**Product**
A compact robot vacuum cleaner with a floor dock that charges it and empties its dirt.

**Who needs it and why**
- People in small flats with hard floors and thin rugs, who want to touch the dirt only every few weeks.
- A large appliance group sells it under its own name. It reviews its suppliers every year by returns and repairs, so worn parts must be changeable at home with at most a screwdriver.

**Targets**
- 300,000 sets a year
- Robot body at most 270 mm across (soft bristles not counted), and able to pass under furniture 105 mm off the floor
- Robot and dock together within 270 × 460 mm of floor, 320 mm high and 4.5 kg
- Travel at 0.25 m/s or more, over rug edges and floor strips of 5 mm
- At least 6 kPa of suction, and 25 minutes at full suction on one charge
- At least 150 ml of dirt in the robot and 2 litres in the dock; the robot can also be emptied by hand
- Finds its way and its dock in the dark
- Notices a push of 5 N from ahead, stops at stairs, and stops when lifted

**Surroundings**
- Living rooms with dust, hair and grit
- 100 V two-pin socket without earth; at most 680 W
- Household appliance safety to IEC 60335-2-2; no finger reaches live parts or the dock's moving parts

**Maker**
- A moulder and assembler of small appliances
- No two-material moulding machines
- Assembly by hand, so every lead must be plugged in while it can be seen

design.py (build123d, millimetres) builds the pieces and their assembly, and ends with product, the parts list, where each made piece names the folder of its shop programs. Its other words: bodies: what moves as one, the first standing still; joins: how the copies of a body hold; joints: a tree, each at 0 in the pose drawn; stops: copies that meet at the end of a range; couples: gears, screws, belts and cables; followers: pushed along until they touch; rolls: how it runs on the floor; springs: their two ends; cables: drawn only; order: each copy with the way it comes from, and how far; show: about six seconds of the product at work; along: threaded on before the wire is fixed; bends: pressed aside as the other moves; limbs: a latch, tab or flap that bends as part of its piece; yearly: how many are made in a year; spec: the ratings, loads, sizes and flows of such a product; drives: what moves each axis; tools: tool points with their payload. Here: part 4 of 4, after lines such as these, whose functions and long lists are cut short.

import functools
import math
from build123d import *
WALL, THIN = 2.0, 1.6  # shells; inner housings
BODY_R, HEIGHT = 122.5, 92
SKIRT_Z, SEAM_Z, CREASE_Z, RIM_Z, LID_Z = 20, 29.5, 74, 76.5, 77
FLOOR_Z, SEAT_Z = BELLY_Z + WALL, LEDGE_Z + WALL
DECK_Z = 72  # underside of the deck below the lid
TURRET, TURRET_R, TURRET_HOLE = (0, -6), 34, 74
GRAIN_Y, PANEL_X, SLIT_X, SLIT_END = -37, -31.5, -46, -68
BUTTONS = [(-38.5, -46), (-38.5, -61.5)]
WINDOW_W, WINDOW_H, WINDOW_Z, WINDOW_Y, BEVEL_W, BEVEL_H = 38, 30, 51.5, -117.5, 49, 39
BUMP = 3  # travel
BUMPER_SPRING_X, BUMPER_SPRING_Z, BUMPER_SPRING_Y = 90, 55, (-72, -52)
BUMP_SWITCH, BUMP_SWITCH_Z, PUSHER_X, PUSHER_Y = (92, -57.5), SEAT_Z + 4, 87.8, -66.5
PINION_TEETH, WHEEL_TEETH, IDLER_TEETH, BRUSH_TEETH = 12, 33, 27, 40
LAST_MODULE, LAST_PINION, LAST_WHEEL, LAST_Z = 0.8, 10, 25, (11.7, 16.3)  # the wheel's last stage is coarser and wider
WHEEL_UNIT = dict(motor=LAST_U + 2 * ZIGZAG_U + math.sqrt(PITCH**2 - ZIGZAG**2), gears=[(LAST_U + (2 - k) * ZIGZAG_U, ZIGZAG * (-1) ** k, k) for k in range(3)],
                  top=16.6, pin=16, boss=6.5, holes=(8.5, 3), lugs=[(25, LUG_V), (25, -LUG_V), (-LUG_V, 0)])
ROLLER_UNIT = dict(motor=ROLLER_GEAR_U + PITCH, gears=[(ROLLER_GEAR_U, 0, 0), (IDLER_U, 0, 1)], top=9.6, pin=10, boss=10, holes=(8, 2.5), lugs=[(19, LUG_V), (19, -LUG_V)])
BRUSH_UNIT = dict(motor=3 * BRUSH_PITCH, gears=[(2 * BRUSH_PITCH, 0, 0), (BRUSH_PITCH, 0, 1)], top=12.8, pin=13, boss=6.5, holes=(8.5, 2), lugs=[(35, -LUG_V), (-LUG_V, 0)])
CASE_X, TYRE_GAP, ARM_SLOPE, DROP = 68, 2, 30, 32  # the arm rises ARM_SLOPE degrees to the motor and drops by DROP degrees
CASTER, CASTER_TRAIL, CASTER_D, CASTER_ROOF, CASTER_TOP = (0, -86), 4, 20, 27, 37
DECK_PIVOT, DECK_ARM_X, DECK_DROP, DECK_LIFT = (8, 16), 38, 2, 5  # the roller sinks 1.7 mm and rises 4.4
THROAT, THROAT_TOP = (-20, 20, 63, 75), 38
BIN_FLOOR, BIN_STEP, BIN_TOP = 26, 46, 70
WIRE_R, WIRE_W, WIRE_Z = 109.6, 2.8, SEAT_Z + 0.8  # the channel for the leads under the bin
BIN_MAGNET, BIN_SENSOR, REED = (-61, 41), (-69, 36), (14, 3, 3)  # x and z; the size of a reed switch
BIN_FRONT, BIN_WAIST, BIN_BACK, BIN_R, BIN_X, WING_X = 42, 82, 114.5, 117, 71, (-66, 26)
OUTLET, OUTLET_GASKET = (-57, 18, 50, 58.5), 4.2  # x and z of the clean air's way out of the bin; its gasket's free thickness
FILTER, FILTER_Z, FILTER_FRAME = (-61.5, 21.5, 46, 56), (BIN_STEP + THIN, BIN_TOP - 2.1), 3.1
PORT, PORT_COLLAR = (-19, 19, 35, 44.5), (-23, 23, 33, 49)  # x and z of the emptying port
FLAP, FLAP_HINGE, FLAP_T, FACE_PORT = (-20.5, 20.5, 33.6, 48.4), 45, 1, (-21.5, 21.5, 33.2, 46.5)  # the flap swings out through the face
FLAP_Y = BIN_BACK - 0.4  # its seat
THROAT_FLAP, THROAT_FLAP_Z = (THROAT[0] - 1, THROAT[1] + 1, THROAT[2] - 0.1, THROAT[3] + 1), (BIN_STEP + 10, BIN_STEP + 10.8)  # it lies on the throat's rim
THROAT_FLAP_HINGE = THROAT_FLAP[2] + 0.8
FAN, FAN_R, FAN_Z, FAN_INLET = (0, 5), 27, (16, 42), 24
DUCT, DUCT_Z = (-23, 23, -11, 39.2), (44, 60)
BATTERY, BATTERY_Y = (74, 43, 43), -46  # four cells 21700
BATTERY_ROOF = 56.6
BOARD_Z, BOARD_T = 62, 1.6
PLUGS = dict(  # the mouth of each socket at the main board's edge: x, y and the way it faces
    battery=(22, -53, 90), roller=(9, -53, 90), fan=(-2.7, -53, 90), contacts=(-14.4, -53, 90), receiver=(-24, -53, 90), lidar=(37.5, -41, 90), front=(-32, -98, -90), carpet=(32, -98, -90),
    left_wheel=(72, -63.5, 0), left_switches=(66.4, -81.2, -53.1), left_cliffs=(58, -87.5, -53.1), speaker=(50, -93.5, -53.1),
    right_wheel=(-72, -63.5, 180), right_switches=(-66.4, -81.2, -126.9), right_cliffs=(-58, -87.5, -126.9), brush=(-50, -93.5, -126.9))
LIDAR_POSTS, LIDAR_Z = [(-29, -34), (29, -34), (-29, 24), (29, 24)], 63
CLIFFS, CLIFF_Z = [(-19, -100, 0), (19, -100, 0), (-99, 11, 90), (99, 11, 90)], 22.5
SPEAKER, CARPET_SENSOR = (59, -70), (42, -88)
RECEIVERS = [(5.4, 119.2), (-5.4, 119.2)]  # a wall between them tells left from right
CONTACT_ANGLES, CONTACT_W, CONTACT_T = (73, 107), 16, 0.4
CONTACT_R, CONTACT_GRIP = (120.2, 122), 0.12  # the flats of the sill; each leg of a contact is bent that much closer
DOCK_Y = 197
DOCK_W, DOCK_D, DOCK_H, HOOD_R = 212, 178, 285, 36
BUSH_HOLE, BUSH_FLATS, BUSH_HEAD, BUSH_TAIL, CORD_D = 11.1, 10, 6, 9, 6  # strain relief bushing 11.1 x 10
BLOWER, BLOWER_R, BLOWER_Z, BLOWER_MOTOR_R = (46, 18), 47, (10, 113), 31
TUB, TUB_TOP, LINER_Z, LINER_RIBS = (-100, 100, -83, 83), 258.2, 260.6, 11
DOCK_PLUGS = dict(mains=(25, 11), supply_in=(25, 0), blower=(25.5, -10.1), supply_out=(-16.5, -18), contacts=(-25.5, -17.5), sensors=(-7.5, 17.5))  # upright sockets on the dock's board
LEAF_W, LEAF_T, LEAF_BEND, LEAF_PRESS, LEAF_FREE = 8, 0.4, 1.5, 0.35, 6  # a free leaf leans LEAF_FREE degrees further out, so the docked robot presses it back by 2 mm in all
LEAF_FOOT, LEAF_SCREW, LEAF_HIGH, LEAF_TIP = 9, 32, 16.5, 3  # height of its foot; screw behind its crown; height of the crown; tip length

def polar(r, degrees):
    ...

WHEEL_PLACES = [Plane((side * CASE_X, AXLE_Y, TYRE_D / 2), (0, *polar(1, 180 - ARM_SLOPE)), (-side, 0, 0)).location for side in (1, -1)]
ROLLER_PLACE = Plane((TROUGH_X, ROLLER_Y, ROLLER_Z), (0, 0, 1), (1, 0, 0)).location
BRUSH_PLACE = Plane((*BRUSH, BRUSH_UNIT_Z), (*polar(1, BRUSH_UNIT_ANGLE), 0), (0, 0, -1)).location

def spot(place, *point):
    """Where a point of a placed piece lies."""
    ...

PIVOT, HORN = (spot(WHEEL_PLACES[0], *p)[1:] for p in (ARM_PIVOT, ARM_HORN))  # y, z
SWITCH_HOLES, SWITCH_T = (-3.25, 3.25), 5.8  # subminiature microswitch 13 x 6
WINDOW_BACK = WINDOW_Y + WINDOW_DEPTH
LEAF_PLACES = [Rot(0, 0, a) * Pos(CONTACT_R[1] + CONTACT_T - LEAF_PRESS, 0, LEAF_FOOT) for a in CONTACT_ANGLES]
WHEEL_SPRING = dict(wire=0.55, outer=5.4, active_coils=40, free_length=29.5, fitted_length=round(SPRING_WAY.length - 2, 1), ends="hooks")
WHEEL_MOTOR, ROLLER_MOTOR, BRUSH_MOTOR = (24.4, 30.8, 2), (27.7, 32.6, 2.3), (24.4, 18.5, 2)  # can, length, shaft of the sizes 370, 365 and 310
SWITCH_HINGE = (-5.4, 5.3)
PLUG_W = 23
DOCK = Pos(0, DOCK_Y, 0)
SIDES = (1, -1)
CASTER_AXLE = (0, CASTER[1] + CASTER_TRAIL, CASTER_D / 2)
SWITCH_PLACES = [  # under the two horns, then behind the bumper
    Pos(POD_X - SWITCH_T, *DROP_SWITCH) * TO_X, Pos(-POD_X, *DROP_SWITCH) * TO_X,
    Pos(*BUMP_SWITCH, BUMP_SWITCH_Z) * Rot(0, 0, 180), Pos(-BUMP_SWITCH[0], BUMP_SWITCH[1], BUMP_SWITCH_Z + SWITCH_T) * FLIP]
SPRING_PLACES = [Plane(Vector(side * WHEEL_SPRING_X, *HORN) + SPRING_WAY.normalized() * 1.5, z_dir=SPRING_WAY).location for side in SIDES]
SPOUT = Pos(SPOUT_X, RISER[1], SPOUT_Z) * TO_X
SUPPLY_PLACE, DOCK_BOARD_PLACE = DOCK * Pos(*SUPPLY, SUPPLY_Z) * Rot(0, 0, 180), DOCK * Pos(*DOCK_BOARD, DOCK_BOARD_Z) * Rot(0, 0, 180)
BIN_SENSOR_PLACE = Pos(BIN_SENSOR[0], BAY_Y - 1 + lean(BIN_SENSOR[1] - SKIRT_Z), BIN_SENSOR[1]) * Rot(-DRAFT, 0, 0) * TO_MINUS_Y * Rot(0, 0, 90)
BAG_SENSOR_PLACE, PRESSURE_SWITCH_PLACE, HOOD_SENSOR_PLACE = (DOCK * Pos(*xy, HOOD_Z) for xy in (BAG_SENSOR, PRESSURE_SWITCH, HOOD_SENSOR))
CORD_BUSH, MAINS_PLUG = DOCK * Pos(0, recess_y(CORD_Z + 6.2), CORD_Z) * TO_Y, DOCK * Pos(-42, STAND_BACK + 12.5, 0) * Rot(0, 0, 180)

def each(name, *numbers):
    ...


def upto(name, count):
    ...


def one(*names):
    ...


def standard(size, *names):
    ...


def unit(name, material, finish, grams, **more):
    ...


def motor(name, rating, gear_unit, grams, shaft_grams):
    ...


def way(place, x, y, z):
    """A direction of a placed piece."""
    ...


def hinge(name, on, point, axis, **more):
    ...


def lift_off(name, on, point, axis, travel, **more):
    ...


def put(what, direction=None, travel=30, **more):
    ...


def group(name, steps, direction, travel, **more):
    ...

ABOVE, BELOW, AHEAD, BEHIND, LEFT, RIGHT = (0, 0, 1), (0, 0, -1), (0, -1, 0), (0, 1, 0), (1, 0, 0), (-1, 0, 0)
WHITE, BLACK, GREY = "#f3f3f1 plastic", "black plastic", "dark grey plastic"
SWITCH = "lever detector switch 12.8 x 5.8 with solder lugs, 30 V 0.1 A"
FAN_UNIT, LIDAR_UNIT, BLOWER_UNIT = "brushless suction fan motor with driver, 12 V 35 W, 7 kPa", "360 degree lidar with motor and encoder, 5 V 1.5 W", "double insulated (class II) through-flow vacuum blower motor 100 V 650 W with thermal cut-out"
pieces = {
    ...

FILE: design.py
    **standard("ISO2338 2x16", "Wheel gear pin"), **standard("ISO2338 2x13", "Brush gear pin"), **standard("ISO2338 2x10", "Roller gear pin"),
    **standard("BEARING 684", "Bearing outer", "Bearing inner"), **standard("BEARING 683", "Cap bearing outer", "Cap bearing inner"),
    **standard("DIN6799 3.2", "Caster clip"), **standard("MAGNET 6x1.5", "Deck magnet", "Lid magnet", "Bin magnet", "Hood magnet"), **standard("FOOT 10x3", "Foot"),
    **motor("Wheel motor", "brushed DC motor 370 with knurled shaft and Hall encoder, 12 V 4 W, 5600 rpm", WHEEL_UNIT, 54, 2.4),
    **motor("Roller motor", "brushed DC motor 365 with knurled shaft, 12 V 10 W, 10000 rpm", ROLLER_UNIT, 66, 1.2),
    **motor("Brush motor", "brushed DC motor 310 with knurled shaft, 12 V 2 W, 7400 rpm", BRUSH_UNIT, 28, 0.6),
    "Fan": unit(FAN_UNIT, "PBT", BLACK, 85), "Fan impeller": unit(FAN_UNIT, "PBT", GREY, 20),
    "Lidar": unit(LIDAR_UNIT, "ABS", BLACK, 65), "Lidar head": unit(LIDAR_UNIT, "ABS", "#2a2a2c plastic", 45),
    "Blower": unit(BLOWER_UNIT, "steel", "zinc steel", 700), "Blower impeller": unit(BLOWER_UNIT, "aluminium", "aluminium", 55),
    "Switch": unit(SWITCH, "pbt", BLACK, 0.5), "Switch lever": unit(SWITCH, "stainless steel 301", "stainless steel", 0.1),
    "Battery": unit("lithium iron phosphate battery pack 12.8 V 2400 mAh with protection board and thermistor", "cells in shrink sleeve", "#2a6fd0 plastic", 270),
    "Front sensor": unit("infrared line-laser obstacle sensor module, 3.3 V 0.3 W", "ABS", BLACK, 10),
    "Cliff sensor": unit("reflective infrared sensor with lead, 3.3 V 20 mA", "PC", BLACK, 1),
    "Carpet sensor": unit("ultrasonic floor sensor module 14 mm, 3.3 V", "aluminium", "aluminium", 3),
    "Dock receiver": unit("infrared receiver 38 kHz, 3.3 V", "epoxy", BLACK, 0.4),
    **{name: unit("reed switch in a moulded case 14 x 3 x 3 with lead, 100 V 0.5 A", "epoxy", BLACK, 0.4) for name in ("Bin sensor", "Hood sensor")},
    "Bag sensor": unit("slotted infrared light barrier with lead, 5 V 10 mA", "PC", BLACK, 1),
    "Pressure switch": unit("vacuum switch, closes at 15 kPa, 30 V 20 mA", "PBT", BLACK, 3),
    "Speaker": unit("mylar-cone voice speaker, 20 mm, 32 ohm 0.25 W", "zinc steel", "zinc steel", 2.5),
    "Filter": unit("pleated EPA filter panel", "paper", "white", 7),
    "Tuft": unit("nylon bristle tuft", "nylon bristles", "black", 0.3, flexible=True),
    "Bristle strip": unit("nylon bristle strip", "nylon bristles", "black", 1.2, flexible=True),
    "Bag": unit("nonwoven dust bag 2.5 l with card collar", "fabric", "white", 25),
    "Supply": unit("open frame power supply 100 V to 20 V 1 A, 20 W, class II, short-circuit proof", "circuit board", "green circuit board", 60),
    "Cord bush": unit("strain relief bushing, hole 11.1 x 10, round cord 6", "pa6", BLACK, 1.2),
    "Mains plug": unit("NEMA mains plug 1-15P on its cord, 125 V 10 A", "PVC", "white plastic", 70),
}

bodies = {"frame": one("Chassis")}
joints, couples, joins, stops, followers, springs, drives = [], [], [], [], [], [], []


def gear_train(on, place, gear_unit, output, wheels, side=1):
    """Bodies, joints and meshes of a gear unit. wheels, from the output to the motor: (joint, copy, teeth that are driven, teeth that drive)."""
    spots = [(0, 0)] + [(u, side * v) for u, v, stage in gear_unit["gears"][::-1]] + [(gear_unit["motor"], 0)]
    for (name, copy, driven, driving), centre, before in zip(wheels, spots, [None] + wheels):
        bodies[name] = bodies.get(name, []) + [copy]
        joints.append(hinge(name, on, spot(place, *centre, gear_unit["top"] / 2), way(place, 0, 0, 1)))
        if before:
            couples.append({"follows": name, "drive": before[0], "ratio": -before[2] / driving, "between": [copy, before[1]]})
    bodies[wheels[0][0]] += output


def fit(kind, holder, *held):
    joins.extend([copy, holder, kind] for copy in held)


def switch(name, n, on, pusher):
    place = SWITCH_PLACES[n - 1]
    bodies[name] = [f"Switch lever-{n}"]
    joints.append(hinge(name, on, spot(place, *SWITCH_HINGE, SWITCH_T / 2), way(place, 0, 0, -1), range=[0, 10.5]))
    followers.append({"joint": name, "between": [f"Switch lever-{n}", pusher], "toward": -1})

def wheel_module(n, side):
    """Adds one wheel module to the lists, and gives the steps that build it."""
    place, sign, Side = WHEEL_PLACES[n - 1], SIDES[n - 1], side.capitalize()
    arm, cover, pod = one(f"{Side} arm", f"{Side} arm cover", f"{Side} pod")
    mine = lambda name, count=1: each(name, *range(count * (n - 1) + 1, count * n + 1))
    (motor_, shaft, pinion_, first, middle, third, gear, axle, wheel, tyre, pivot, horn, spring) = (f"{name}-{n}" for name in (
        "Wheel motor", "Wheel motor shaft", "Pinion", "Nylon gear", "Acetal gear", "Third gear", "Wheel gear", "Wheel axle", "Wheel", "Tyre", "Pivot pin", "Horn pin", "Wheel spring"))
    outers, inners, pins = mine("Bearing outer", 2), mine("Bearing inner", 2), mine("Wheel gear pin", 3)
    bodies[f"{side} arm"] = [arm, cover, motor_, pivot, horn, *outers, *pins, *mine("Arm screw", 3), *mine("Wheel motor screw", 2)]
    joints.append(hinge(f"{side} arm", "frame", (sign * CASE_X, *PIVOT), RIGHT, range=[0, DROP], lifted=True))
    stops.extend({"joint": f"{side} arm", "at": angle, "between": [horn, pod]} for angle in (0, DROP))
    springs.append({"copy": spring, "from": [f"{side} arm", spot(SPRING_PLACES[n - 1], 0, 0, 0)], "to": ["frame", spot(SPRING_PLACES[n - 1], 0, 0, WHEEL_SPRING["fitted_length"])]})
    bodies[f"{side} motor"] = [shaft]
    gear_train(f"{side} arm", place, WHEEL_UNIT, [axle, wheel, tyre, *inners], [
        (f"{side} wheel", gear, LAST_WHEEL, 0), (f"{side} gear 3", third, WHEEL_TEETH, LAST_PINION),
        *[(f"{side} gear {k}", copy, WHEEL_TEETH, PINION_TEETH) for k, copy in ((2, middle), (1, first))], (f"{side} motor", pinion_, 0, PINION_TEETH)], sign)
    drives.append({"joint": f"{side} wheel", "by": [motor_, shaft], "rated": 0.08, "peak": 0.25, "speed": 570})
    switch(f"{side} lift switch", n, "frame", horn)
    fit("press", arm, pivot, *outers, *pins)
    fit("press", cover, pivot, horn)
    fit("press", axle, gear, wheel, *inners)
    fit("press", shaft, pinion_)
    fit("press", wheel, tyre)
    inward, outward = way(place, 0, 0, 1), way(place, 0, 0, -1)
    return group(f"{side} wheel module", [
        put(arm), put([motor_, shaft], outward), put(mine("Wheel motor screw", 2), inward), put(pinion_, inward),
        *group(f"{side} axle", [put(axle), put([outers[1], inners[1]], outward)], inward, 40), put([outers[0], inners[0]], outward),  # the axle's end lies on the anvil for both bearings
        put(pins, inward), *[put(copy, inward, 40) for copy in (first, middle, third, gear, cover)], put(mine("Arm screw", 3), inward),
        *group(f"{side} tyre and wheel", [put(wheel), put(tyre, inward)], outward, 50),
        put(pod, ABOVE, 60), put(pivot, inward, 75), put(horn, inward, 50), put([f"Switch-{n}", f"Switch lever-{n}"], inward),
        put(mine("Switch washer"), inward), put(mine("Lift switch screw"), inward), put(spring, inward), *[put("Exhaust foam-1", inward)] * (side == "right")], ABOVE, 80)


wheel_steps = wheel_module(1, "left") + wheel_module(2, "right")

# caster
bodies |= {"caster": one("Caster fork", "Caster stem", "Caster clip", "Caster pin"), "caster roller": one("Caster roller")}
joints += [hinge("caster", "frame", (*CASTER, CASTER_ROOF), ABOVE), hinge("caster roller", "caster", CASTER_AXLE, LEFT)]
fit("press", "Caster fork-1", *one("Caster stem", "Caster pin"))
caster_steps = group("caster", [put("Caster fork-1"), put("Caster stem-1", BELOW, 40), put("Caster roller-1", BELOW), put("Caster pin-1", LEFT)], BELOW, 40) + [put("Caster clip-1", RIGHT, 10)]

# side brush
bodies["brush motor"] = one("Brush motor shaft")
gear_train("frame", BRUSH_PLACE, BRUSH_UNIT, one("Brush hub", "Hub screw") + upto("Tuft", 3), [
    ("side brush", "Brush shaft-1", BRUSH_TEETH, 0), ("brush gear 2", "Second brush gear-1", BRUSH_TEETH, PINION_TEETH), ("brush gear 1", "First brush gear-1", BRUSH_TEETH, PINION_TEETH), ("brush motor", "Pinion-3", 0, PINION_TEETH)])
drives.append({"joint": "side brush", "by": one("Brush motor", "Brush motor shaft"), "rated": 0.03, "peak": 0.1, "speed": 1200})
fit("press", "Brush motor shaft-1", "Pinion-3")
fit("press", "Brush case-1", *upto("Brush gear pin", 2))
fit("press", "Brush case cover-1", *upto("Brush gear pin", 2))
fit("glue", "Brush hub-1", *upto("Tuft", 3))
brush_steps = group("side drive", [
    put("Brush case-1"), put(one("Brush motor", "Brush motor shaft"), ABOVE), put(upto("Brush motor screw", 2), BELOW), put("Pinion-3", BELOW), put(upto("Brush gear pin", 2), BELOW),
    *[put(copy, BELOW, 40) for copy in one("First brush gear", "Second brush gear", "Brush shaft", "Brush case cover")], put(upto("Brush case screw", 2), BELOW)], ABOVE, 70) + [put(upto("Brush unit screw", 2), ABOVE)]

# roller
bodies |= {
    "roller deck": one("Roller deck", "Roller guard", "Squeegee", "Throat seal", "Roller case", "Roller case cover", "Roller motor", "Roller cap", "Cap bearing outer") + each("Bearing outer", 5, 6)
    + upto("Roller case screw", 2) + upto("Roller motor screw", 2) + upto("Roller gear pin", 2),
    "roller motor": one("Roller motor shaft")}
joints.append(hinge("roller deck", "frame", (0, *DECK_PIVOT), LEFT, range=[-DECK_DROP, DECK_LIFT], lifted=True, holds_by="load"))  # it rides on the floor
stops += [{"joint": "roller deck", "at": -DECK_DROP, "between": one("Roller deck", "Chassis")}, {"joint": "roller deck", "at": DECK_LIFT, "between": one("Roller case", "Top shell")}]
gear_train("roller deck", ROLLER_PLACE, ROLLER_UNIT, one("Roller axle", "Roller dog", "Roller core", "Roller vanes", "Roller pin", "Cap bearing inner") + each("Bearing inner", 5, 6) + upto("Bristle strip", 3), [
    ("roller", "Roller gear-1", WHEEL_TEETH, 0), ("roller idler", "Idler-1", IDLER_TEETH, IDLER_TEETH), ("roller gear 1", "Nylon gear-3", WHEEL_TEETH, PINION_TEETH), ("roller motor", "Roller pinion-1", 0, PINION_TEETH)])
drives.append({"joint": "roller", "by": one("Roller motor", "Roller motor shaft"), "rated": 0.05, "peak": 0.11, "speed": 7800})
fit("press", "Roller motor shaft-1", "Roller pinion-1")
fit("press", "Roller case-1", *upto("Roller gear pin", 2), *each("Bearing outer", 5, 6))
fit("press", "Roller case cover-1", *upto("Roller gear pin", 2))
fit("press", "Roller axle-1", *one("Roller gear", "Roller dog"), *each("Bearing inner", 5, 6))
fit("press", "Roller core-1", *one("Roller vanes", "Roller pin"))
fit("press", "Roller pin-1", "Cap bearing inner-1")
fit("press", "Roller cap-1", "Cap bearing outer-1")
fit("glue", "Roller vanes-1", *upto("Bristle strip", 3))
fit("glue", "Roller deck-1", "Throat seal-1")
fit("snap", "Roller deck-1", "Roller guard-1")
fit("glue", "Roller guard-1", "Squeegee-1")
deck_steps = group("roller module", [put("Roller deck-1"), put("Throat seal-1", ABOVE), *group("roller drive", [
    put("Roller case-1"), put(one("Roller motor", "Roller motor shaft"), RIGHT), put(upto("Roller motor screw", 2), LEFT), put("Roller pinion-1", LEFT),
    *group("roller axle", [put("Roller axle-1"), put(["Bearing outer-6", "Bearing inner-6"], RIGHT)], LEFT, 30), put(["Bearing outer-5", "Bearing inner-5"], RIGHT), put(upto("Roller gear pin", 2), LEFT),
    *[put(copy, LEFT) for copy in ("Nylon gear-3", *one("Idler", "Roller gear", "Roller case cover"))], put("Roller dog-1", RIGHT)], LEFT, 50), put(upto("Roller case screw", 2), LEFT)], ABOVE, 80)
roller_steps = group("roller", [put("Roller core-1"), put("Roller vanes-1", RIGHT, 125), put(upto("Bristle strip", 3), RIGHT, 125), put("Roller pin-1", RIGHT),
                                put(one("Cap bearing outer", "Cap bearing inner"), RIGHT), put("Roller cap-1", RIGHT)], None, 0, path=[[-4.2, 0, 0], [0, 0, -45]])
roller_steps += group("guard", [put("Roller guard-1"), put("Squeegee-1", BELOW)], BELOW, 30)

# bumper, lid, bin, fan and lidar
bodies |= {"bumper": one("Bumper", "Bumper rim") + upto("Rim screw", 6), "lid": one("Lid") + upto("Lid magnet", 4), "bin": one("Bin", "Bin top", "Bin hatch", "Bin door", "Door gasket", "Bin magnet", "Bin face", "Port flap", "Throat flap", "Filter", "Filter gasket"),
           "fan": one("Fan impeller"), "lidar": one("Lidar head")}
joints += [{"name": "bumper", "type": "slide", "on": "frame", "moves": "bumper", "at": [0, -BODY_R, SEAT_Z], "axis": list(BEHIND), "range": [0, BUMP]},
           lift_off("lid", "frame", (0, 0, LID_Z), ABOVE, 90), lift_off("bin", "frame", (0, BIN_WAIST, BIN_TOP), ABOVE, 55, after={"lid": 90, "dock": 300}),
           hinge("fan", "frame", (*FAN, FAN_Z[0] + 5), ABOVE), hinge("lidar", "frame", (*TURRET, DECK_Z), ABOVE)]
stops += [{"joint": "bumper", "at": travel, "between": one("Bumper rim", "Chassis")} for travel in (0, BUMP)]
springs += [{"copy": f"Bumper spring-{n}", "from": ["bumper", [side * BUMPER_SPRING_X, BUMPER_SPRING_Y[0], BUMPER_SPRING_Z]], "to": ["frame", [side * BUMPER_SPRING_X, BUMPER_SPRING_Y[1], BUMPER_SPRING_Z]]} for n, side in enumerate(SIDES, 1)]
switch("left bump switch", 3, "frame", "Bumper-1")
switch("right bump switch", 4, "frame", "Bumper-1")
drives += [{"joint": "fan", "by": one("Fan", "Fan impeller"), "rated": 0.012, "peak": 0.018, "speed": 132000}, {"joint": "lidar", "by": one("Lidar", "Lidar head"), "rated": 0.005, "peak": 0.01, "speed": 1980}]
fit("glue", "Chassis-1", *upto("Cliff sensor", 4), *upto("Dock receiver", 2), *one("Carpet sensor", "Speaker", "Bin sensor", "Fan pad", "Battery pad"))
fit("clamp", "Chassis-1", *upto("Contact", 2))
fit("glue", "Sensor window-1", "Front sensor-1")
fit("weld", "Top shell-1", "Button panel-1")
fit("glue", "Top shell-1", *upto("Deck magnet", 4))
fit("glue", "Lid-1", *upto("Lid magnet", 4))
fit("glue", "Fan-1", "Fan gasket-1")
fit("glue", "Right pod-1", "Exhaust foam-1")
fit("weld", "Fan duct-1", "Duct cover-1")
fit("glue", "Fan duct-1", "Outlet gasket-1")
fit("weld", "Bin-1", *one("Bin face", "Bin top"))
fit("press", "Bin top-1", "Bin hatch-1")
fit("glue", "Bin-1", *one("Port flap", "Throat flap", "Filter gasket", "Bin magnet"))
fit("snap", "Bin-1", "Bin door-1")
fit("glue", "Bin door-1", "Door gasket-1")

# The dock stands free on the floor and the robot drives away from it; nothing joins the two
bodies |= {
    "dock": one("Dock base", "Dock stand", "Band", "Bag tub", "Tunnel cover", "Tunnel gasket", "Mouth", "Riser", "Riser gasket", "Spout gasket", "Bag", "Blower", "Blower pad", "Blower gasket", "Blower filter", "Supply", "Dock board", "Cord bush", "Mains plug")
    + one("Bag sensor", "Hood sensor", "Pressure switch") + upto("Tub screw", 4) + upto("Tunnel screw", 5) + upto("Foot", 4) + upto("Dock board screw", 8) + upto("Contact leaf", 2) + upto("Leaf screw", 2) + upto("Cleat", 2) + upto("Cleat screw", 4),
    "hood": one("Hood", "Top pad", "Hood liner", "Hood gasket", "Hood magnet"), "blower": one("Blower impeller")}
joints += [lift_off("dock", "frame", (0, BODY_R, 40), BEHIND, 300), lift_off("hood", "dock", (0, DOCK_Y, TUB_TOP), ABOVE, 160), hinge("blower", "dock", spot(DOCK, *BLOWER, 60), ABOVE)]
drives.append({"joint": "blower", "by": one("Blower", "Blower impeller"), "rated": 0.12, "peak": 0.3, "speed": 180000})
fit("glue", "Dock base-1", *upto("Foot", 4), *one("Riser", "Blower pad", "Tunnel gasket"))
fit("press", "Dock base-1", "Mouth-1")
fit("glue", "Dock stand-1", "Band-1")
fit("snap", "Dock stand-1", "Cord bush-1")
fit("glue", "Bag tub-1", *one("Blower gasket", "Riser gasket", "Bag sensor", "Hood sensor", "Pressure switch"))
fit("press", "Bag tub-1", "Blower filter-1")
fit("rests", "Bag tub-1", "Bag-1")
fit("glue", "Riser-1", "Spout gasket-1")
fit("weld", "Hood-1", *one("Top pad", "Hood liner"))
fit("glue", "Hood liner-1", "Hood gasket-1")
fit("glue", "Hood-1", "Hood magnet-1")
# Every lead is plugged in from above while the stand is open; the tub's three sensors go last, on a service loop
dock_steps = group("dock", [
    put("Dock base-1"), put("Tunnel gasket-1", BELOW), put("Tunnel cover-1", BELOW), put(upto("Tunnel screw", 5), BELOW), put(upto("Foot", 4), BELOW), put(upto("Contact leaf", 2), ABOVE), put(upto("Leaf screw", 2), ABOVE),
    put(one("Supply", "Dock board"), ABOVE, 70), put(upto("Dock board screw", 8), ABOVE), put("Blower pad-1", ABOVE), put(one("Blower", "Blower impeller"), ABOVE, 120), put("Riser-1", ABOVE),
    *group("stand", [put("Dock stand-1"), put(upto("Cleat", 2), BEHIND), put(upto("Cleat screw", 4), AHEAD)], ABOVE, 210), put("Cord bush-1", BEHIND), put("Band-1", ABOVE, 150), put("Mouth-1", AHEAD),
    *group("tub", [put("Bag tub-1"), put(one("Blower gasket", "Bag sensor", "Hood sensor", "Pressure switch"), BELOW, 50)], ABOVE, 130), put(upto("Tub screw", 4), ABOVE, 150),
    put("Riser gasket-1", ABOVE, 145), put("Spout gasket-1", ABOVE, 100), put("Blower filter-1", ABOVE, 145), put("Bag-1", ABOVE, 145),
    *group("hood", [put("Hood-1"), put("Top pad-1", ABOVE), put("Hood liner-1", BELOW, 160), put("Hood gasket-1", BELOW, 160), put("Hood magnet-1", BELOW)], ABOVE, 160), put("Mains plug-1", BEHIND)], BEHIND, 60)

order = [
    put("Chassis-1"), *caster_steps, put(upto("Cliff sensor", 4) + one("Carpet sensor", "Speaker", "Bin sensor") + upto("Dock receiver", 2) + upto("Contact", 2), ABOVE),
    put(["Switch-3", "Switch lever-3"], ABOVE), put(["Switch-4", "Switch lever-4"], ABOVE), put(upto("Bump switch screw", 2), ABOVE), *deck_steps,
    put("Fan pad-1", ABOVE, 60), *group("fan", [put(one("Fan", "Fan impeller")), put("Fan gasket-1", ABOVE)], ABOVE, 60),
    *wheel_steps, put(upto("Pod screw", 6), ABOVE, 50), *brush_steps,
    *group("duct", [put("Fan duct-1"), put("Duct cover-1", ABOVE), put("Outlet gasket-1", BEHIND)], ABOVE, 40), put(upto("Duct screw", 2), ABOVE),
    put("Battery pad-1", BELOW, 60), put("Battery-1", BELOW, 60), put("Battery cover-1", BELOW), put(upto("Cover screw", 4), BELOW),  # its lead comes up through the well's roof, and is plugged in from above
    *group("front window", [put("Sensor window-1"), put("Front sensor-1", BEHIND)], ABOVE, 50), put("Main board-1", ABOVE), put(upto("Board screw", 2), ABOVE),
    put(one("Lidar", "Lidar head"), ABOVE), put(upto("Lidar screw", 4), ABOVE),
    *group("top", [put("Top shell-1"), put("Turret cap-1", BELOW, 80), put(upto("Cap screw", 3), BELOW), put("Button panel-1", ABOVE), put(upto("Deck magnet", 4), ABOVE)], ABOVE, 80), put(upto("Shell screw", 4), BELOW, 70),
    put(upto("Bumper spring", 2), AHEAD, 70), put("Bumper-1", AHEAD, 140), put("Bumper rim-1", BELOW), put(upto("Rim screw", 6), BELOW),
    *roller_steps,
    *group("side brush", [put("Brush hub-1"), put(upto("Tuft", 3), BELOW)], BELOW, 30), put("Hub screw-1", BELOW),
    *group("bin", [put("Bin-1"), put("Port flap-1", BEHIND), put("Filter gasket-1", ABOVE), put("Throat flap-1", ABOVE), put("Bin top-1", ABOVE), put("Bin face-1", BEHIND), put("Bin magnet-1", AHEAD),
                   *group("bin door", [put("Bin door-1"), put("Door gasket-1", ABOVE)], BELOW, 30), put("Filter-1", ABOVE), put("Bin hatch-1", ABOVE)], ABOVE, 70),
    *group("lid", [put("Lid-1"), put(upto("Lid magnet", 4), BELOW)], ABOVE, 30), *dock_steps]


# ======== Wiring
def along(place, point, direction):
    return spot(place, *point), way(place, *direction)


def socket(name, aside=0):
    x, y, facing = PLUGS[name]
    return along(Pos(x, y, BOARD_Z + BOARD_T + 2.4) * Rot(0, 0, facing), (-2, aside, 0), LEFT)


def dock_socket(name, aside=0):
    return along(DOCK_BOARD_PLACE * Pos(*DOCK_PLUGS[name]), (aside, 0, BOARD_T + 10), ABOVE)


def rim(centre, r, angle, z, slant=0):
    """A place on the side of a round unit."""
    return along(Pos(*centre, z) * Rot(0, 0, angle), (r, 0, 0), (-1, slant, 0))


def terminal(place, gear_unit, sizes, side, direction):
    return along(place, (gear_unit["motor"] + side * (sizes[0] / 2 - 4), -1.2 * direction[1], -sizes[1] - 1.1), direction)


RED, BLUE, LEAD, CORD = "#c0281e plastic", "#1e4fc0 plastic", "black rubber", "white plastic"
LEADS = {  # diameter, colour, start and end with their directions, and the body that carries the end
    "battery": (3, RED, socket("battery"), ((-30, BATTERY_Y + 18.2, BATTERY_ROOF - 3.5), (-1, -0.25, -0.25)), "frame"),
    "fan": (2.4, LEAD, socket("fan"), rim(FAN, FAN_R, -25, FAN_Z[1] - 8), "frame"),
    **{f"lidar {core}": (0.8, colour, socket("lidar", k), rim(TURRET, 31.5, -22 - 4 * k, LIDAR_Z + 1, 1.2), "frame") for core, colour, k in (("plus", RED, -1), ("minus", LEAD, 0), ("data", BLUE, 1))},
    "front sensor": (1.6, BLUE, socket("front"), ((-10, WINDOW_BACK + 1, WINDOW_Z - 6), AHEAD), "frame"),
    "carpet sensor": (1.6, BLUE, socket("carpet"), ((*CARPET_SENSOR, SEAT_Z + 7), BELOW), "frame"),
    "bin sensor": (1, BLUE, socket("receiver", 2), along(BIN_SENSOR_PLACE, (REED[0] / 2, 0.9, REED[2] / 2), RIGHT), "frame")}
for n, (side, sign, pole, colour) in enumerate(zip(("left", "right"), SIDES, ("plus", "minus"), (RED, LEAD))):
    LEADS |= {
        **{f"{side} {core}": (d, shade, socket(f"{side}_wheel", pin * sign), along(WHEEL_PLACES[n] * Pos(WHEEL_UNIT["motor"], 0, -WHEEL_MOTOR[1] - 1.2), (*polar(10, -sign * angle), 0), (-0.8, sign * 0.6, 0)), f"{side} arm")
           for core, d, shade, pin, angle in (("motor plus", 1.1, RED, -5, 66), ("motor minus", 1.1, LEAD, -3, 76), ("encoder", 1.8, BLUE, 2, 88))},
        **{f"{side} lift {k}": (0.9, BLUE, socket(f"{side}_switches", (1.25 * k - 3.1) * sign), along(SWITCH_PLACES[n], (5.08 * (k - 2), -5, SWITCH_T / 2), BEHIND), "frame") for k in (1, 2)},
        **{f"{side} bump {k}": (0.9, BLUE, socket(f"{side}_switches", (1.25 * k - 0.6) * sign), ((sign * (BUMP_SWITCH[0] + 5.08 * (k - 1)), BUMP_SWITCH[1] + 3.2, BUMP_SWITCH_Z + 3.5), BELOW), "frame") for k in (1, 2)},
        f"{side} front cliff": (1.6, BLUE, socket(f"{side}_cliffs", -1.2 * sign), ((*CLIFFS[1 - n][:2], CLIFF_Z + 7), BELOW), "frame"),
        f"{side} side cliff": (1.6, BLUE, socket(f"{side}_cliffs", 1.2 * sign), ((*CLIFFS[3 - n][:2], CLIFF_Z + 7), BELOW), "frame"),
        f"roller {pole}": (1.3, colour, socket("roller", -1.25 * sign), terminal(ROLLER_PLACE, ROLLER_UNIT, ROLLER_MOTOR, sign, AHEAD), "roller deck"),
        f"brush {pole}": (1, colour, socket("brush", -0.63 * sign), terminal(BRUSH_PLACE, BRUSH_UNIT, BRUSH_MOTOR, sign, AHEAD), "frame"),
        f"speaker {pole}": (0.8, colour, socket("speaker", -0.5 * sign), ((SPEAKER[0] + 3 * sign, SPEAKER[1], SEAT_Z + 4), BELOW), "frame"),
        f"{side} receiver": (1.2, BLUE, socket("receiver", 1.5 * n - 1.5), ((RECEIVERS[n][0], RECEIVERS[n][1] - 2.25, WIRE_Z + 0.3), (-0.3 * sign, 1, 0)), "frame"),
        f"contact {pole}": (1.2, colour, socket("contacts", -sign), along(Rot(0, 0, CONTACT_ANGLES[n]), (CONTACT_R[0] - 0.7, 0, WIRE_Z + 0.2), (1, 0.6 * sign, 0)), "frame")}
DOCK_LEADS = {
    "plug": (CORD_D, CORD, along(MAINS_PLUG, (0, 0, PLUG_W / 2), RIGHT), along(CORD_BUSH, (0, 0, BUSH_HEAD), BELOW), "dock"),
    "mains": (CORD_D, CORD, along(CORD_BUSH, (0, 0, -BUSH_TAIL), BELOW), (dock_socket("mains")[0], BELOW), "dock"),
    "supply in": (3.4, LEAD, dock_socket("supply_in"), along(SUPPLY_PLACE, (0, -34, 11), BELOW), "dock"),
    "supply out": (2.2, RED, dock_socket("supply_out"), along(SUPPLY_PLACE, (0, 34, 11), BELOW), "dock"),
    "blower": (4, LEAD, dock_socket("blower"), rim(spot(DOCK, *BLOWER)[:2], BLOWER_MOTOR_R, 210, BLOWER_Z[0] + 40), "dock"),
    "bag sensor": (1.4, BLUE, dock_socket("sensors", -4), along(BAG_SENSOR_PLACE, (0, 0, -2), ABOVE), "dock"),
    **{f"pressure switch {k}": (0.9, BLUE, dock_socket("sensors", 2 * k - 3), along(PRESSURE_SWITCH_PLACE, (0, 9 - 6 * k, -9), ABOVE), "dock") for k in (1, 2)},
    "hood sensor": (1.4, BLUE, dock_socket("sensors", 4), along(HOOD_SENSOR_PLACE, (REED[0] / 2, 0, -REED[2] / 2), RIGHT), "dock"),
    **{f"leaf {pole}": (1.3, colour, dock_socket("contacts", -1.25 * sign), along(place, (LEAF_SCREW + 3.2, 0, LEAF_T), BELOW), "dock") for pole, colour, sign, place in zip(("plus", "minus"), (RED, LEAD), SIDES, LEAF_PLACES)}}


def in_channel(side, aside, *angles):
    """Points along the channel under the bin."""
    return [(side * x, y, WIRE_Z) for a in angles for x, y in [polar(WIRE_R + aside, a)]]


ROUTES = {  # the points that each lead passes
    "battery": [(24, -35, 60.5), (15, -27.5, 55), (0.5, -26.5, 54.5)],
    "fan": [(38.5, -34, 64.5), (38.5, -16, 53)],
    "lidar plus": [(32, -31, 59.5)],
    "lidar minus": [(36, -34.5, 68), (31, -25.5, 65)],
    "lidar data": [(35.5, -34, 60)],
    "front sensor": [(-28, -105, 62.5), (-13.5, -97.5, 49)],
    "carpet sensor": [(34, -105.5, 60)],
    "left receiver": [(-15, -46, 62.5), (30.5, 9, 60.5), (45, 31.5, 53), (89.5, 49, 34.5), (83.5, 62.5, 28.5), *in_channel(1, -0.7, 47, 51, 61, 71, 77, 80)],
    "right receiver": [(-36, -32, 63), (-41, 5.5, 51), (-46.5, 26.5, 61.5), (-62, 34, 61), (-83, 68, 28.5), *in_channel(-1, -0.7, 47, 51, 61, 71, 77, 80)],
    "bin sensor": [(-32.5, -29, 69.5), (-39.5, -4, 63), (-44, 24, 67), (-67.5, 39.5, 66), (-74, 65, 54)],
    "left motor plus": [(92, -65, 59), (100, -51, 46.5)],
    "left motor minus": [(91.5, -60, 46.5), (99, -51, 43.5)],
    "left encoder": [(86, -57, 52), (97, -51, 43)],
    "left lift 1": [(65.5, -91.5, 56.5), (43.5, -66.5, 42)],
    "left lift 2": [(70, -89, 53), (43, -55, 33)],
    "left bump 1": [(75.5, -84, 62)],
    "left bump 2": [(79, -80, 56)],
    "left front cliff": [(50, -102.5, 59)],
    "left side cliff": [(65, -88, 46), (44.5, -63.5, 41.5), (42, -26.5, 66), (40, 8, 58), (49, 31, 56.5), (106, 33.5, 53)],
    "roller plus": [(29.5, -18, 59), (32, 21, 66)],
    "brush plus": [(-49, -102, 64.5)],
    "speaker plus": [(62, -73, 37)],
    "contact plus": [(6.5, -35, 61), (42.5, 22.5, 63), (66.5, 38, 69.5), (94, 46, 50), (87.5, 65.5, 28.5), *in_channel(1, 0.7, 47, 51, 58, 63, 65)],
    "right motor plus": [(-92, -65, 59), (-100, -51, 46.5)],
    "right motor minus": [(-91.5, -60, 46.5), (-99, -51, 43.5)],
    "right encoder": [(-86, -57, 52), (-97, -51, 43)],
    "right lift 1": [(-63, -86.5, 56.5), (-43.5, -60.5, 54), (-43, -39.5, 39.5)],
    "right lift 2": [(-68, -91.5, 61.5), (-43.5, -71, 47), (-41, -33, 36.5)],
    "right bump 1": [(-75.5, -84, 62)],
    "right bump 2": [(-79, -80, 56)],
    "right front cliff": [(-36.5, -107, 48.5)],
    "right side cliff": [(-63, -94, 50.5), (-45.5, -62.5, 45), (-43.5, -24, 60), (-42, -2.5, 58), (-44, 24, 64), (-66, 40, 68), (-104, 37, 58)],
    "roller minus": [(13.5, -33.5, 61), (34, 20.5, 56), (30, 48.5, 45)],
    "brush minus": [(-54.5, -98, 68), (-59, -97, 66), (-59.5, -93.5, 62)],
    "speaker minus": [(58, -94, 60)],
    "contact minus": [(-18.5, -41.5, 63), (-24, -16.5, 60), (-46, 31, 62.5), (-63, 38, 61.5), (-89.5, 64, 29), *in_channel(-1, 0.7, 47, 51, 58, 63, 65)],
    "plug": [(-37, 295.5, 12), (-14.5, 296.5, 18), (-4, 289, 21.5)],
    "mains": [(-0.5, 240.5, 31.5), (-11, 221.5, 55), (-24.5, 200, 88.5), (-40.5, 171, 96.5)],
    "supply in": [(-52, 180, 86), (-45, 244, 70)],
    "supply out": [(-19.5, 208.5, 86), (-33, 199, 63)],
    "blower": [(-37.5, 181.5, 89.5), (-15.5, 190.5, 83), (4.5, 194, 56.5)],
    "bag sensor": [(15, 145, 91.5), (44, 150.5, 76.5), (49, 151, 98.5), (-20.5, 144.5, 85), (-75, 141, 98.5), (-62, 173, 101)],
    "pressure switch 1": [(-25, 169, 78), (1.5, 163, 96.5), (30, 155.5, 71), (-11, 169.5, 97), (-23, 171, 103)],
    "pressure switch 2": [(-4, 150.5, 82), (21.5, 156.5, 77), (44, 171.5, 67.5), (-11, 160.5, 72), (-43.5, 137, 81.5)],
    "hood sensor": [(-4, 159.5, 84), (44, 162.5, 93.5), (40, 152.5, 78), (-22, 146, 80.5), (-48.5, 158, 101.5), (-75.5, 182.5, 107.5)],
    "leaf plus": [(14, 176, 78), (33.5, 154.5, 39.5)],
    "leaf minus": [(14.5, 175, 79.5), (22, 172, 69), (7, 163, 51), (-34, 155, 36.5)],
}


def through(name, on):
    """The lead's points, each with its direction; between the ends it follows its neighbours."""
    d, colour, (start, out), (end, into), body = (LEADS | DOCK_LEADS)[name]
    points = [Vector(p) for p in (start, *ROUTES.get(name, ()), end)]
    heading = [((b - a).normalized() + (c - b).normalized()) for a, b, c in zip(points, points[1:], points[2:])]
    return [[holder, *([round(v, 3) for v in vector] for vector in (point, direction.normalized()))]
            for holder, point, direction in zip([on] * (len(points) - 1) + [body], points, [Vector(out), *heading, Vector(into)])]


# Rails: pack 12.8 V, 6 A with all drives at their limits, through a 7 A fuse; 3.3 V 2 A from the pack or from the dock, and 5 V 2 A, from step-down converters on the main board.
#   The Clean key or the dock turns the 3.3 V on, and the controller holds it; off, the robot draws 0.1 mA. Lidar, fan and sensors are switched off in standby.
#   Dock: mains 100 V through an 8 A fuse; 20 V 1 A from the supply.
# Wheels: an H-bridge DRV8871 each, limited to 0.36 A, which spares the gears; it brakes by shorting; motor leads. The four-core encoder lead brings 3.3 V to the Hall sensors and their two signals back.
# Roller and side brush: an H-bridge each, limited to 1.9 A and 0.29 A, with a shunt that tells a stall; roller and brush leads. Speaker: a MOSFET and a diode; speaker leads.
# Fan: its own driver on the pack, 2.7 A, with speed command and speed signal in the fan lead. Lidar: 5 V 0.3 A by its plus and minus leads; speed command and serial data in its data lead.
# Lift and bump switches, cliff, carpet, front and bin sensors and the two dock receivers: 3.3 V inputs of the controller or its port expander, each by the lead of its name.
# Stop: the product has no stop button; either key, a lift switch, a cliff sensor or a missing bin makes the controller turn all drivers off.
# Charging: leaf leads, leaves, contacts, contact leads and a charger LT3652, 14.4 V 1 A, which needs no controller. The robot asks for an emptying by pulsing the charging current, which the dock reads on a shunt.
# Blower: a relay on the dock board, 6.5 A; blower lead. The hood sensor lies in series with the relay's coil; bag sensor and pressure switch are inputs of the dock's controller; each by the lead of its name.
cables = [{"d": leads[name][0], "finish": leads[name][1], "through": (through("plug", on) if name == "mains" else []) + through(name, on)}
          for on, leads in (("frame", LEADS), ("dock", DOCK_LEADS)) for name in leads if name != "plug"]

product = {
    "name": "Compact lidar robot vacuum with self-emptying dock",
    "yearly": 300000,
    "pieces": pieces, "bodies": bodies, "joins": joins, "joints": joints, "stops": stops, "couples": couples, "followers": followers, "springs": springs, "drives": drives, "cables": cables, "order": order,
    "rolls": {"along": list(AHEAD), "wheels": [["left wheel", "Tyre-1"], ["right wheel", "Tyre-2"], ["caster roller", "Caster roller-1"]]},
    "bends": [["Throat seal-1", "Bin-1"], ["Outlet gasket-1", "Bin-1"]] + [[tuft, "Tyre-2"] for tuft in upto("Tuft", 3)],
    "tools": [{"on": "Bin-1", "at": [0, 98, 45], "payload_kg": 0.1}],
    "show": [{"move": {"blower": 1440, "port flap": 70}, "seconds": 1, "steady": True}, {"move": {"port flap": 0, "lidar": 360, "side brush": 360, "roller": 720, "fan": 1440}, "seconds": 1, "steady": True},
             {"move": {"roll": 300, "dock": 300, "lidar": 1440, "side brush": 1440, "roller": 3600, "fan": 7200}, "seconds": 3.5, "steady": True}, {"move": {"bumper": BUMP}, "seconds": 0.3}, {"move": {"bumper": 0}, "seconds": 0.3}],
    "limbs": [{"name": "port flap", "of": "Port flap-1", "box": [[FLAP[0] - 1, FLAP[2] - 1, -1], [FLAP[1] + 1, FLAP_HINGE, FLAP_T + 1]], "at": [0, FLAP_Y + FLAP_T, FLAP_HINGE], "axis": list(LEFT), "range": [0, 70]},
              {"name": "throat flap", "of": "Throat flap-1", "box": [[THROAT_FLAP[0] - 1, THROAT_FLAP_HINGE, THROAT_FLAP_Z[0] - 1], [THROAT_FLAP[1] + 1, THROAT_FLAP[3] + 1, THROAT_FLAP_Z[1] + 1]], "at": [0, THROAT_FLAP_HINGE, THROAT_FLAP_Z[1]], "axis": list(LEFT), "range": [0, 60]},
              {"name": "buttons", "of": "Button panel-1", "box": [[SLIT_X, SLIT_END, BOARD_Z], [PANEL_X, GRAIN_Y, LID_Z + 1]], "at": [BUTTONS[0][0], SLIT_END, LID_Z - THIN / 2], "axis": list(RIGHT), "range": [0, 1]}],
    "spec": {"size": [2 * BODY_R, None, DOCK_H], "grams": 2000 + 2030, "volts": 100, "watts": 680, "flows": [
        {"of": "air", "in": [0, THROAT[2] + 7, THROAT_TOP - 2], "out": [THROAT[0] - 15, FILTER[3] + 6, BIN_TOP - 10], "open": {"throat flap": 60}, "shut": {"throat flap": 0}, "bore": 7},
        {"of": "air", "in": [0, DUCT[3] - 4, OUTLET[2] + 4], "out": [FAN[0] + 6, FAN[1], FAN_Z[1] - 0.5], "bore": 7},
        {"of": "air", "in": [0, BIN_BACK - 5, (PORT[2] + PORT[3]) / 2], "out": list(spot(DOCK * SPOUT, 0, 0, -2)), "open": {"port flap": 70}, "shut": {"port flap": 0}, "bore": 6}]},
}
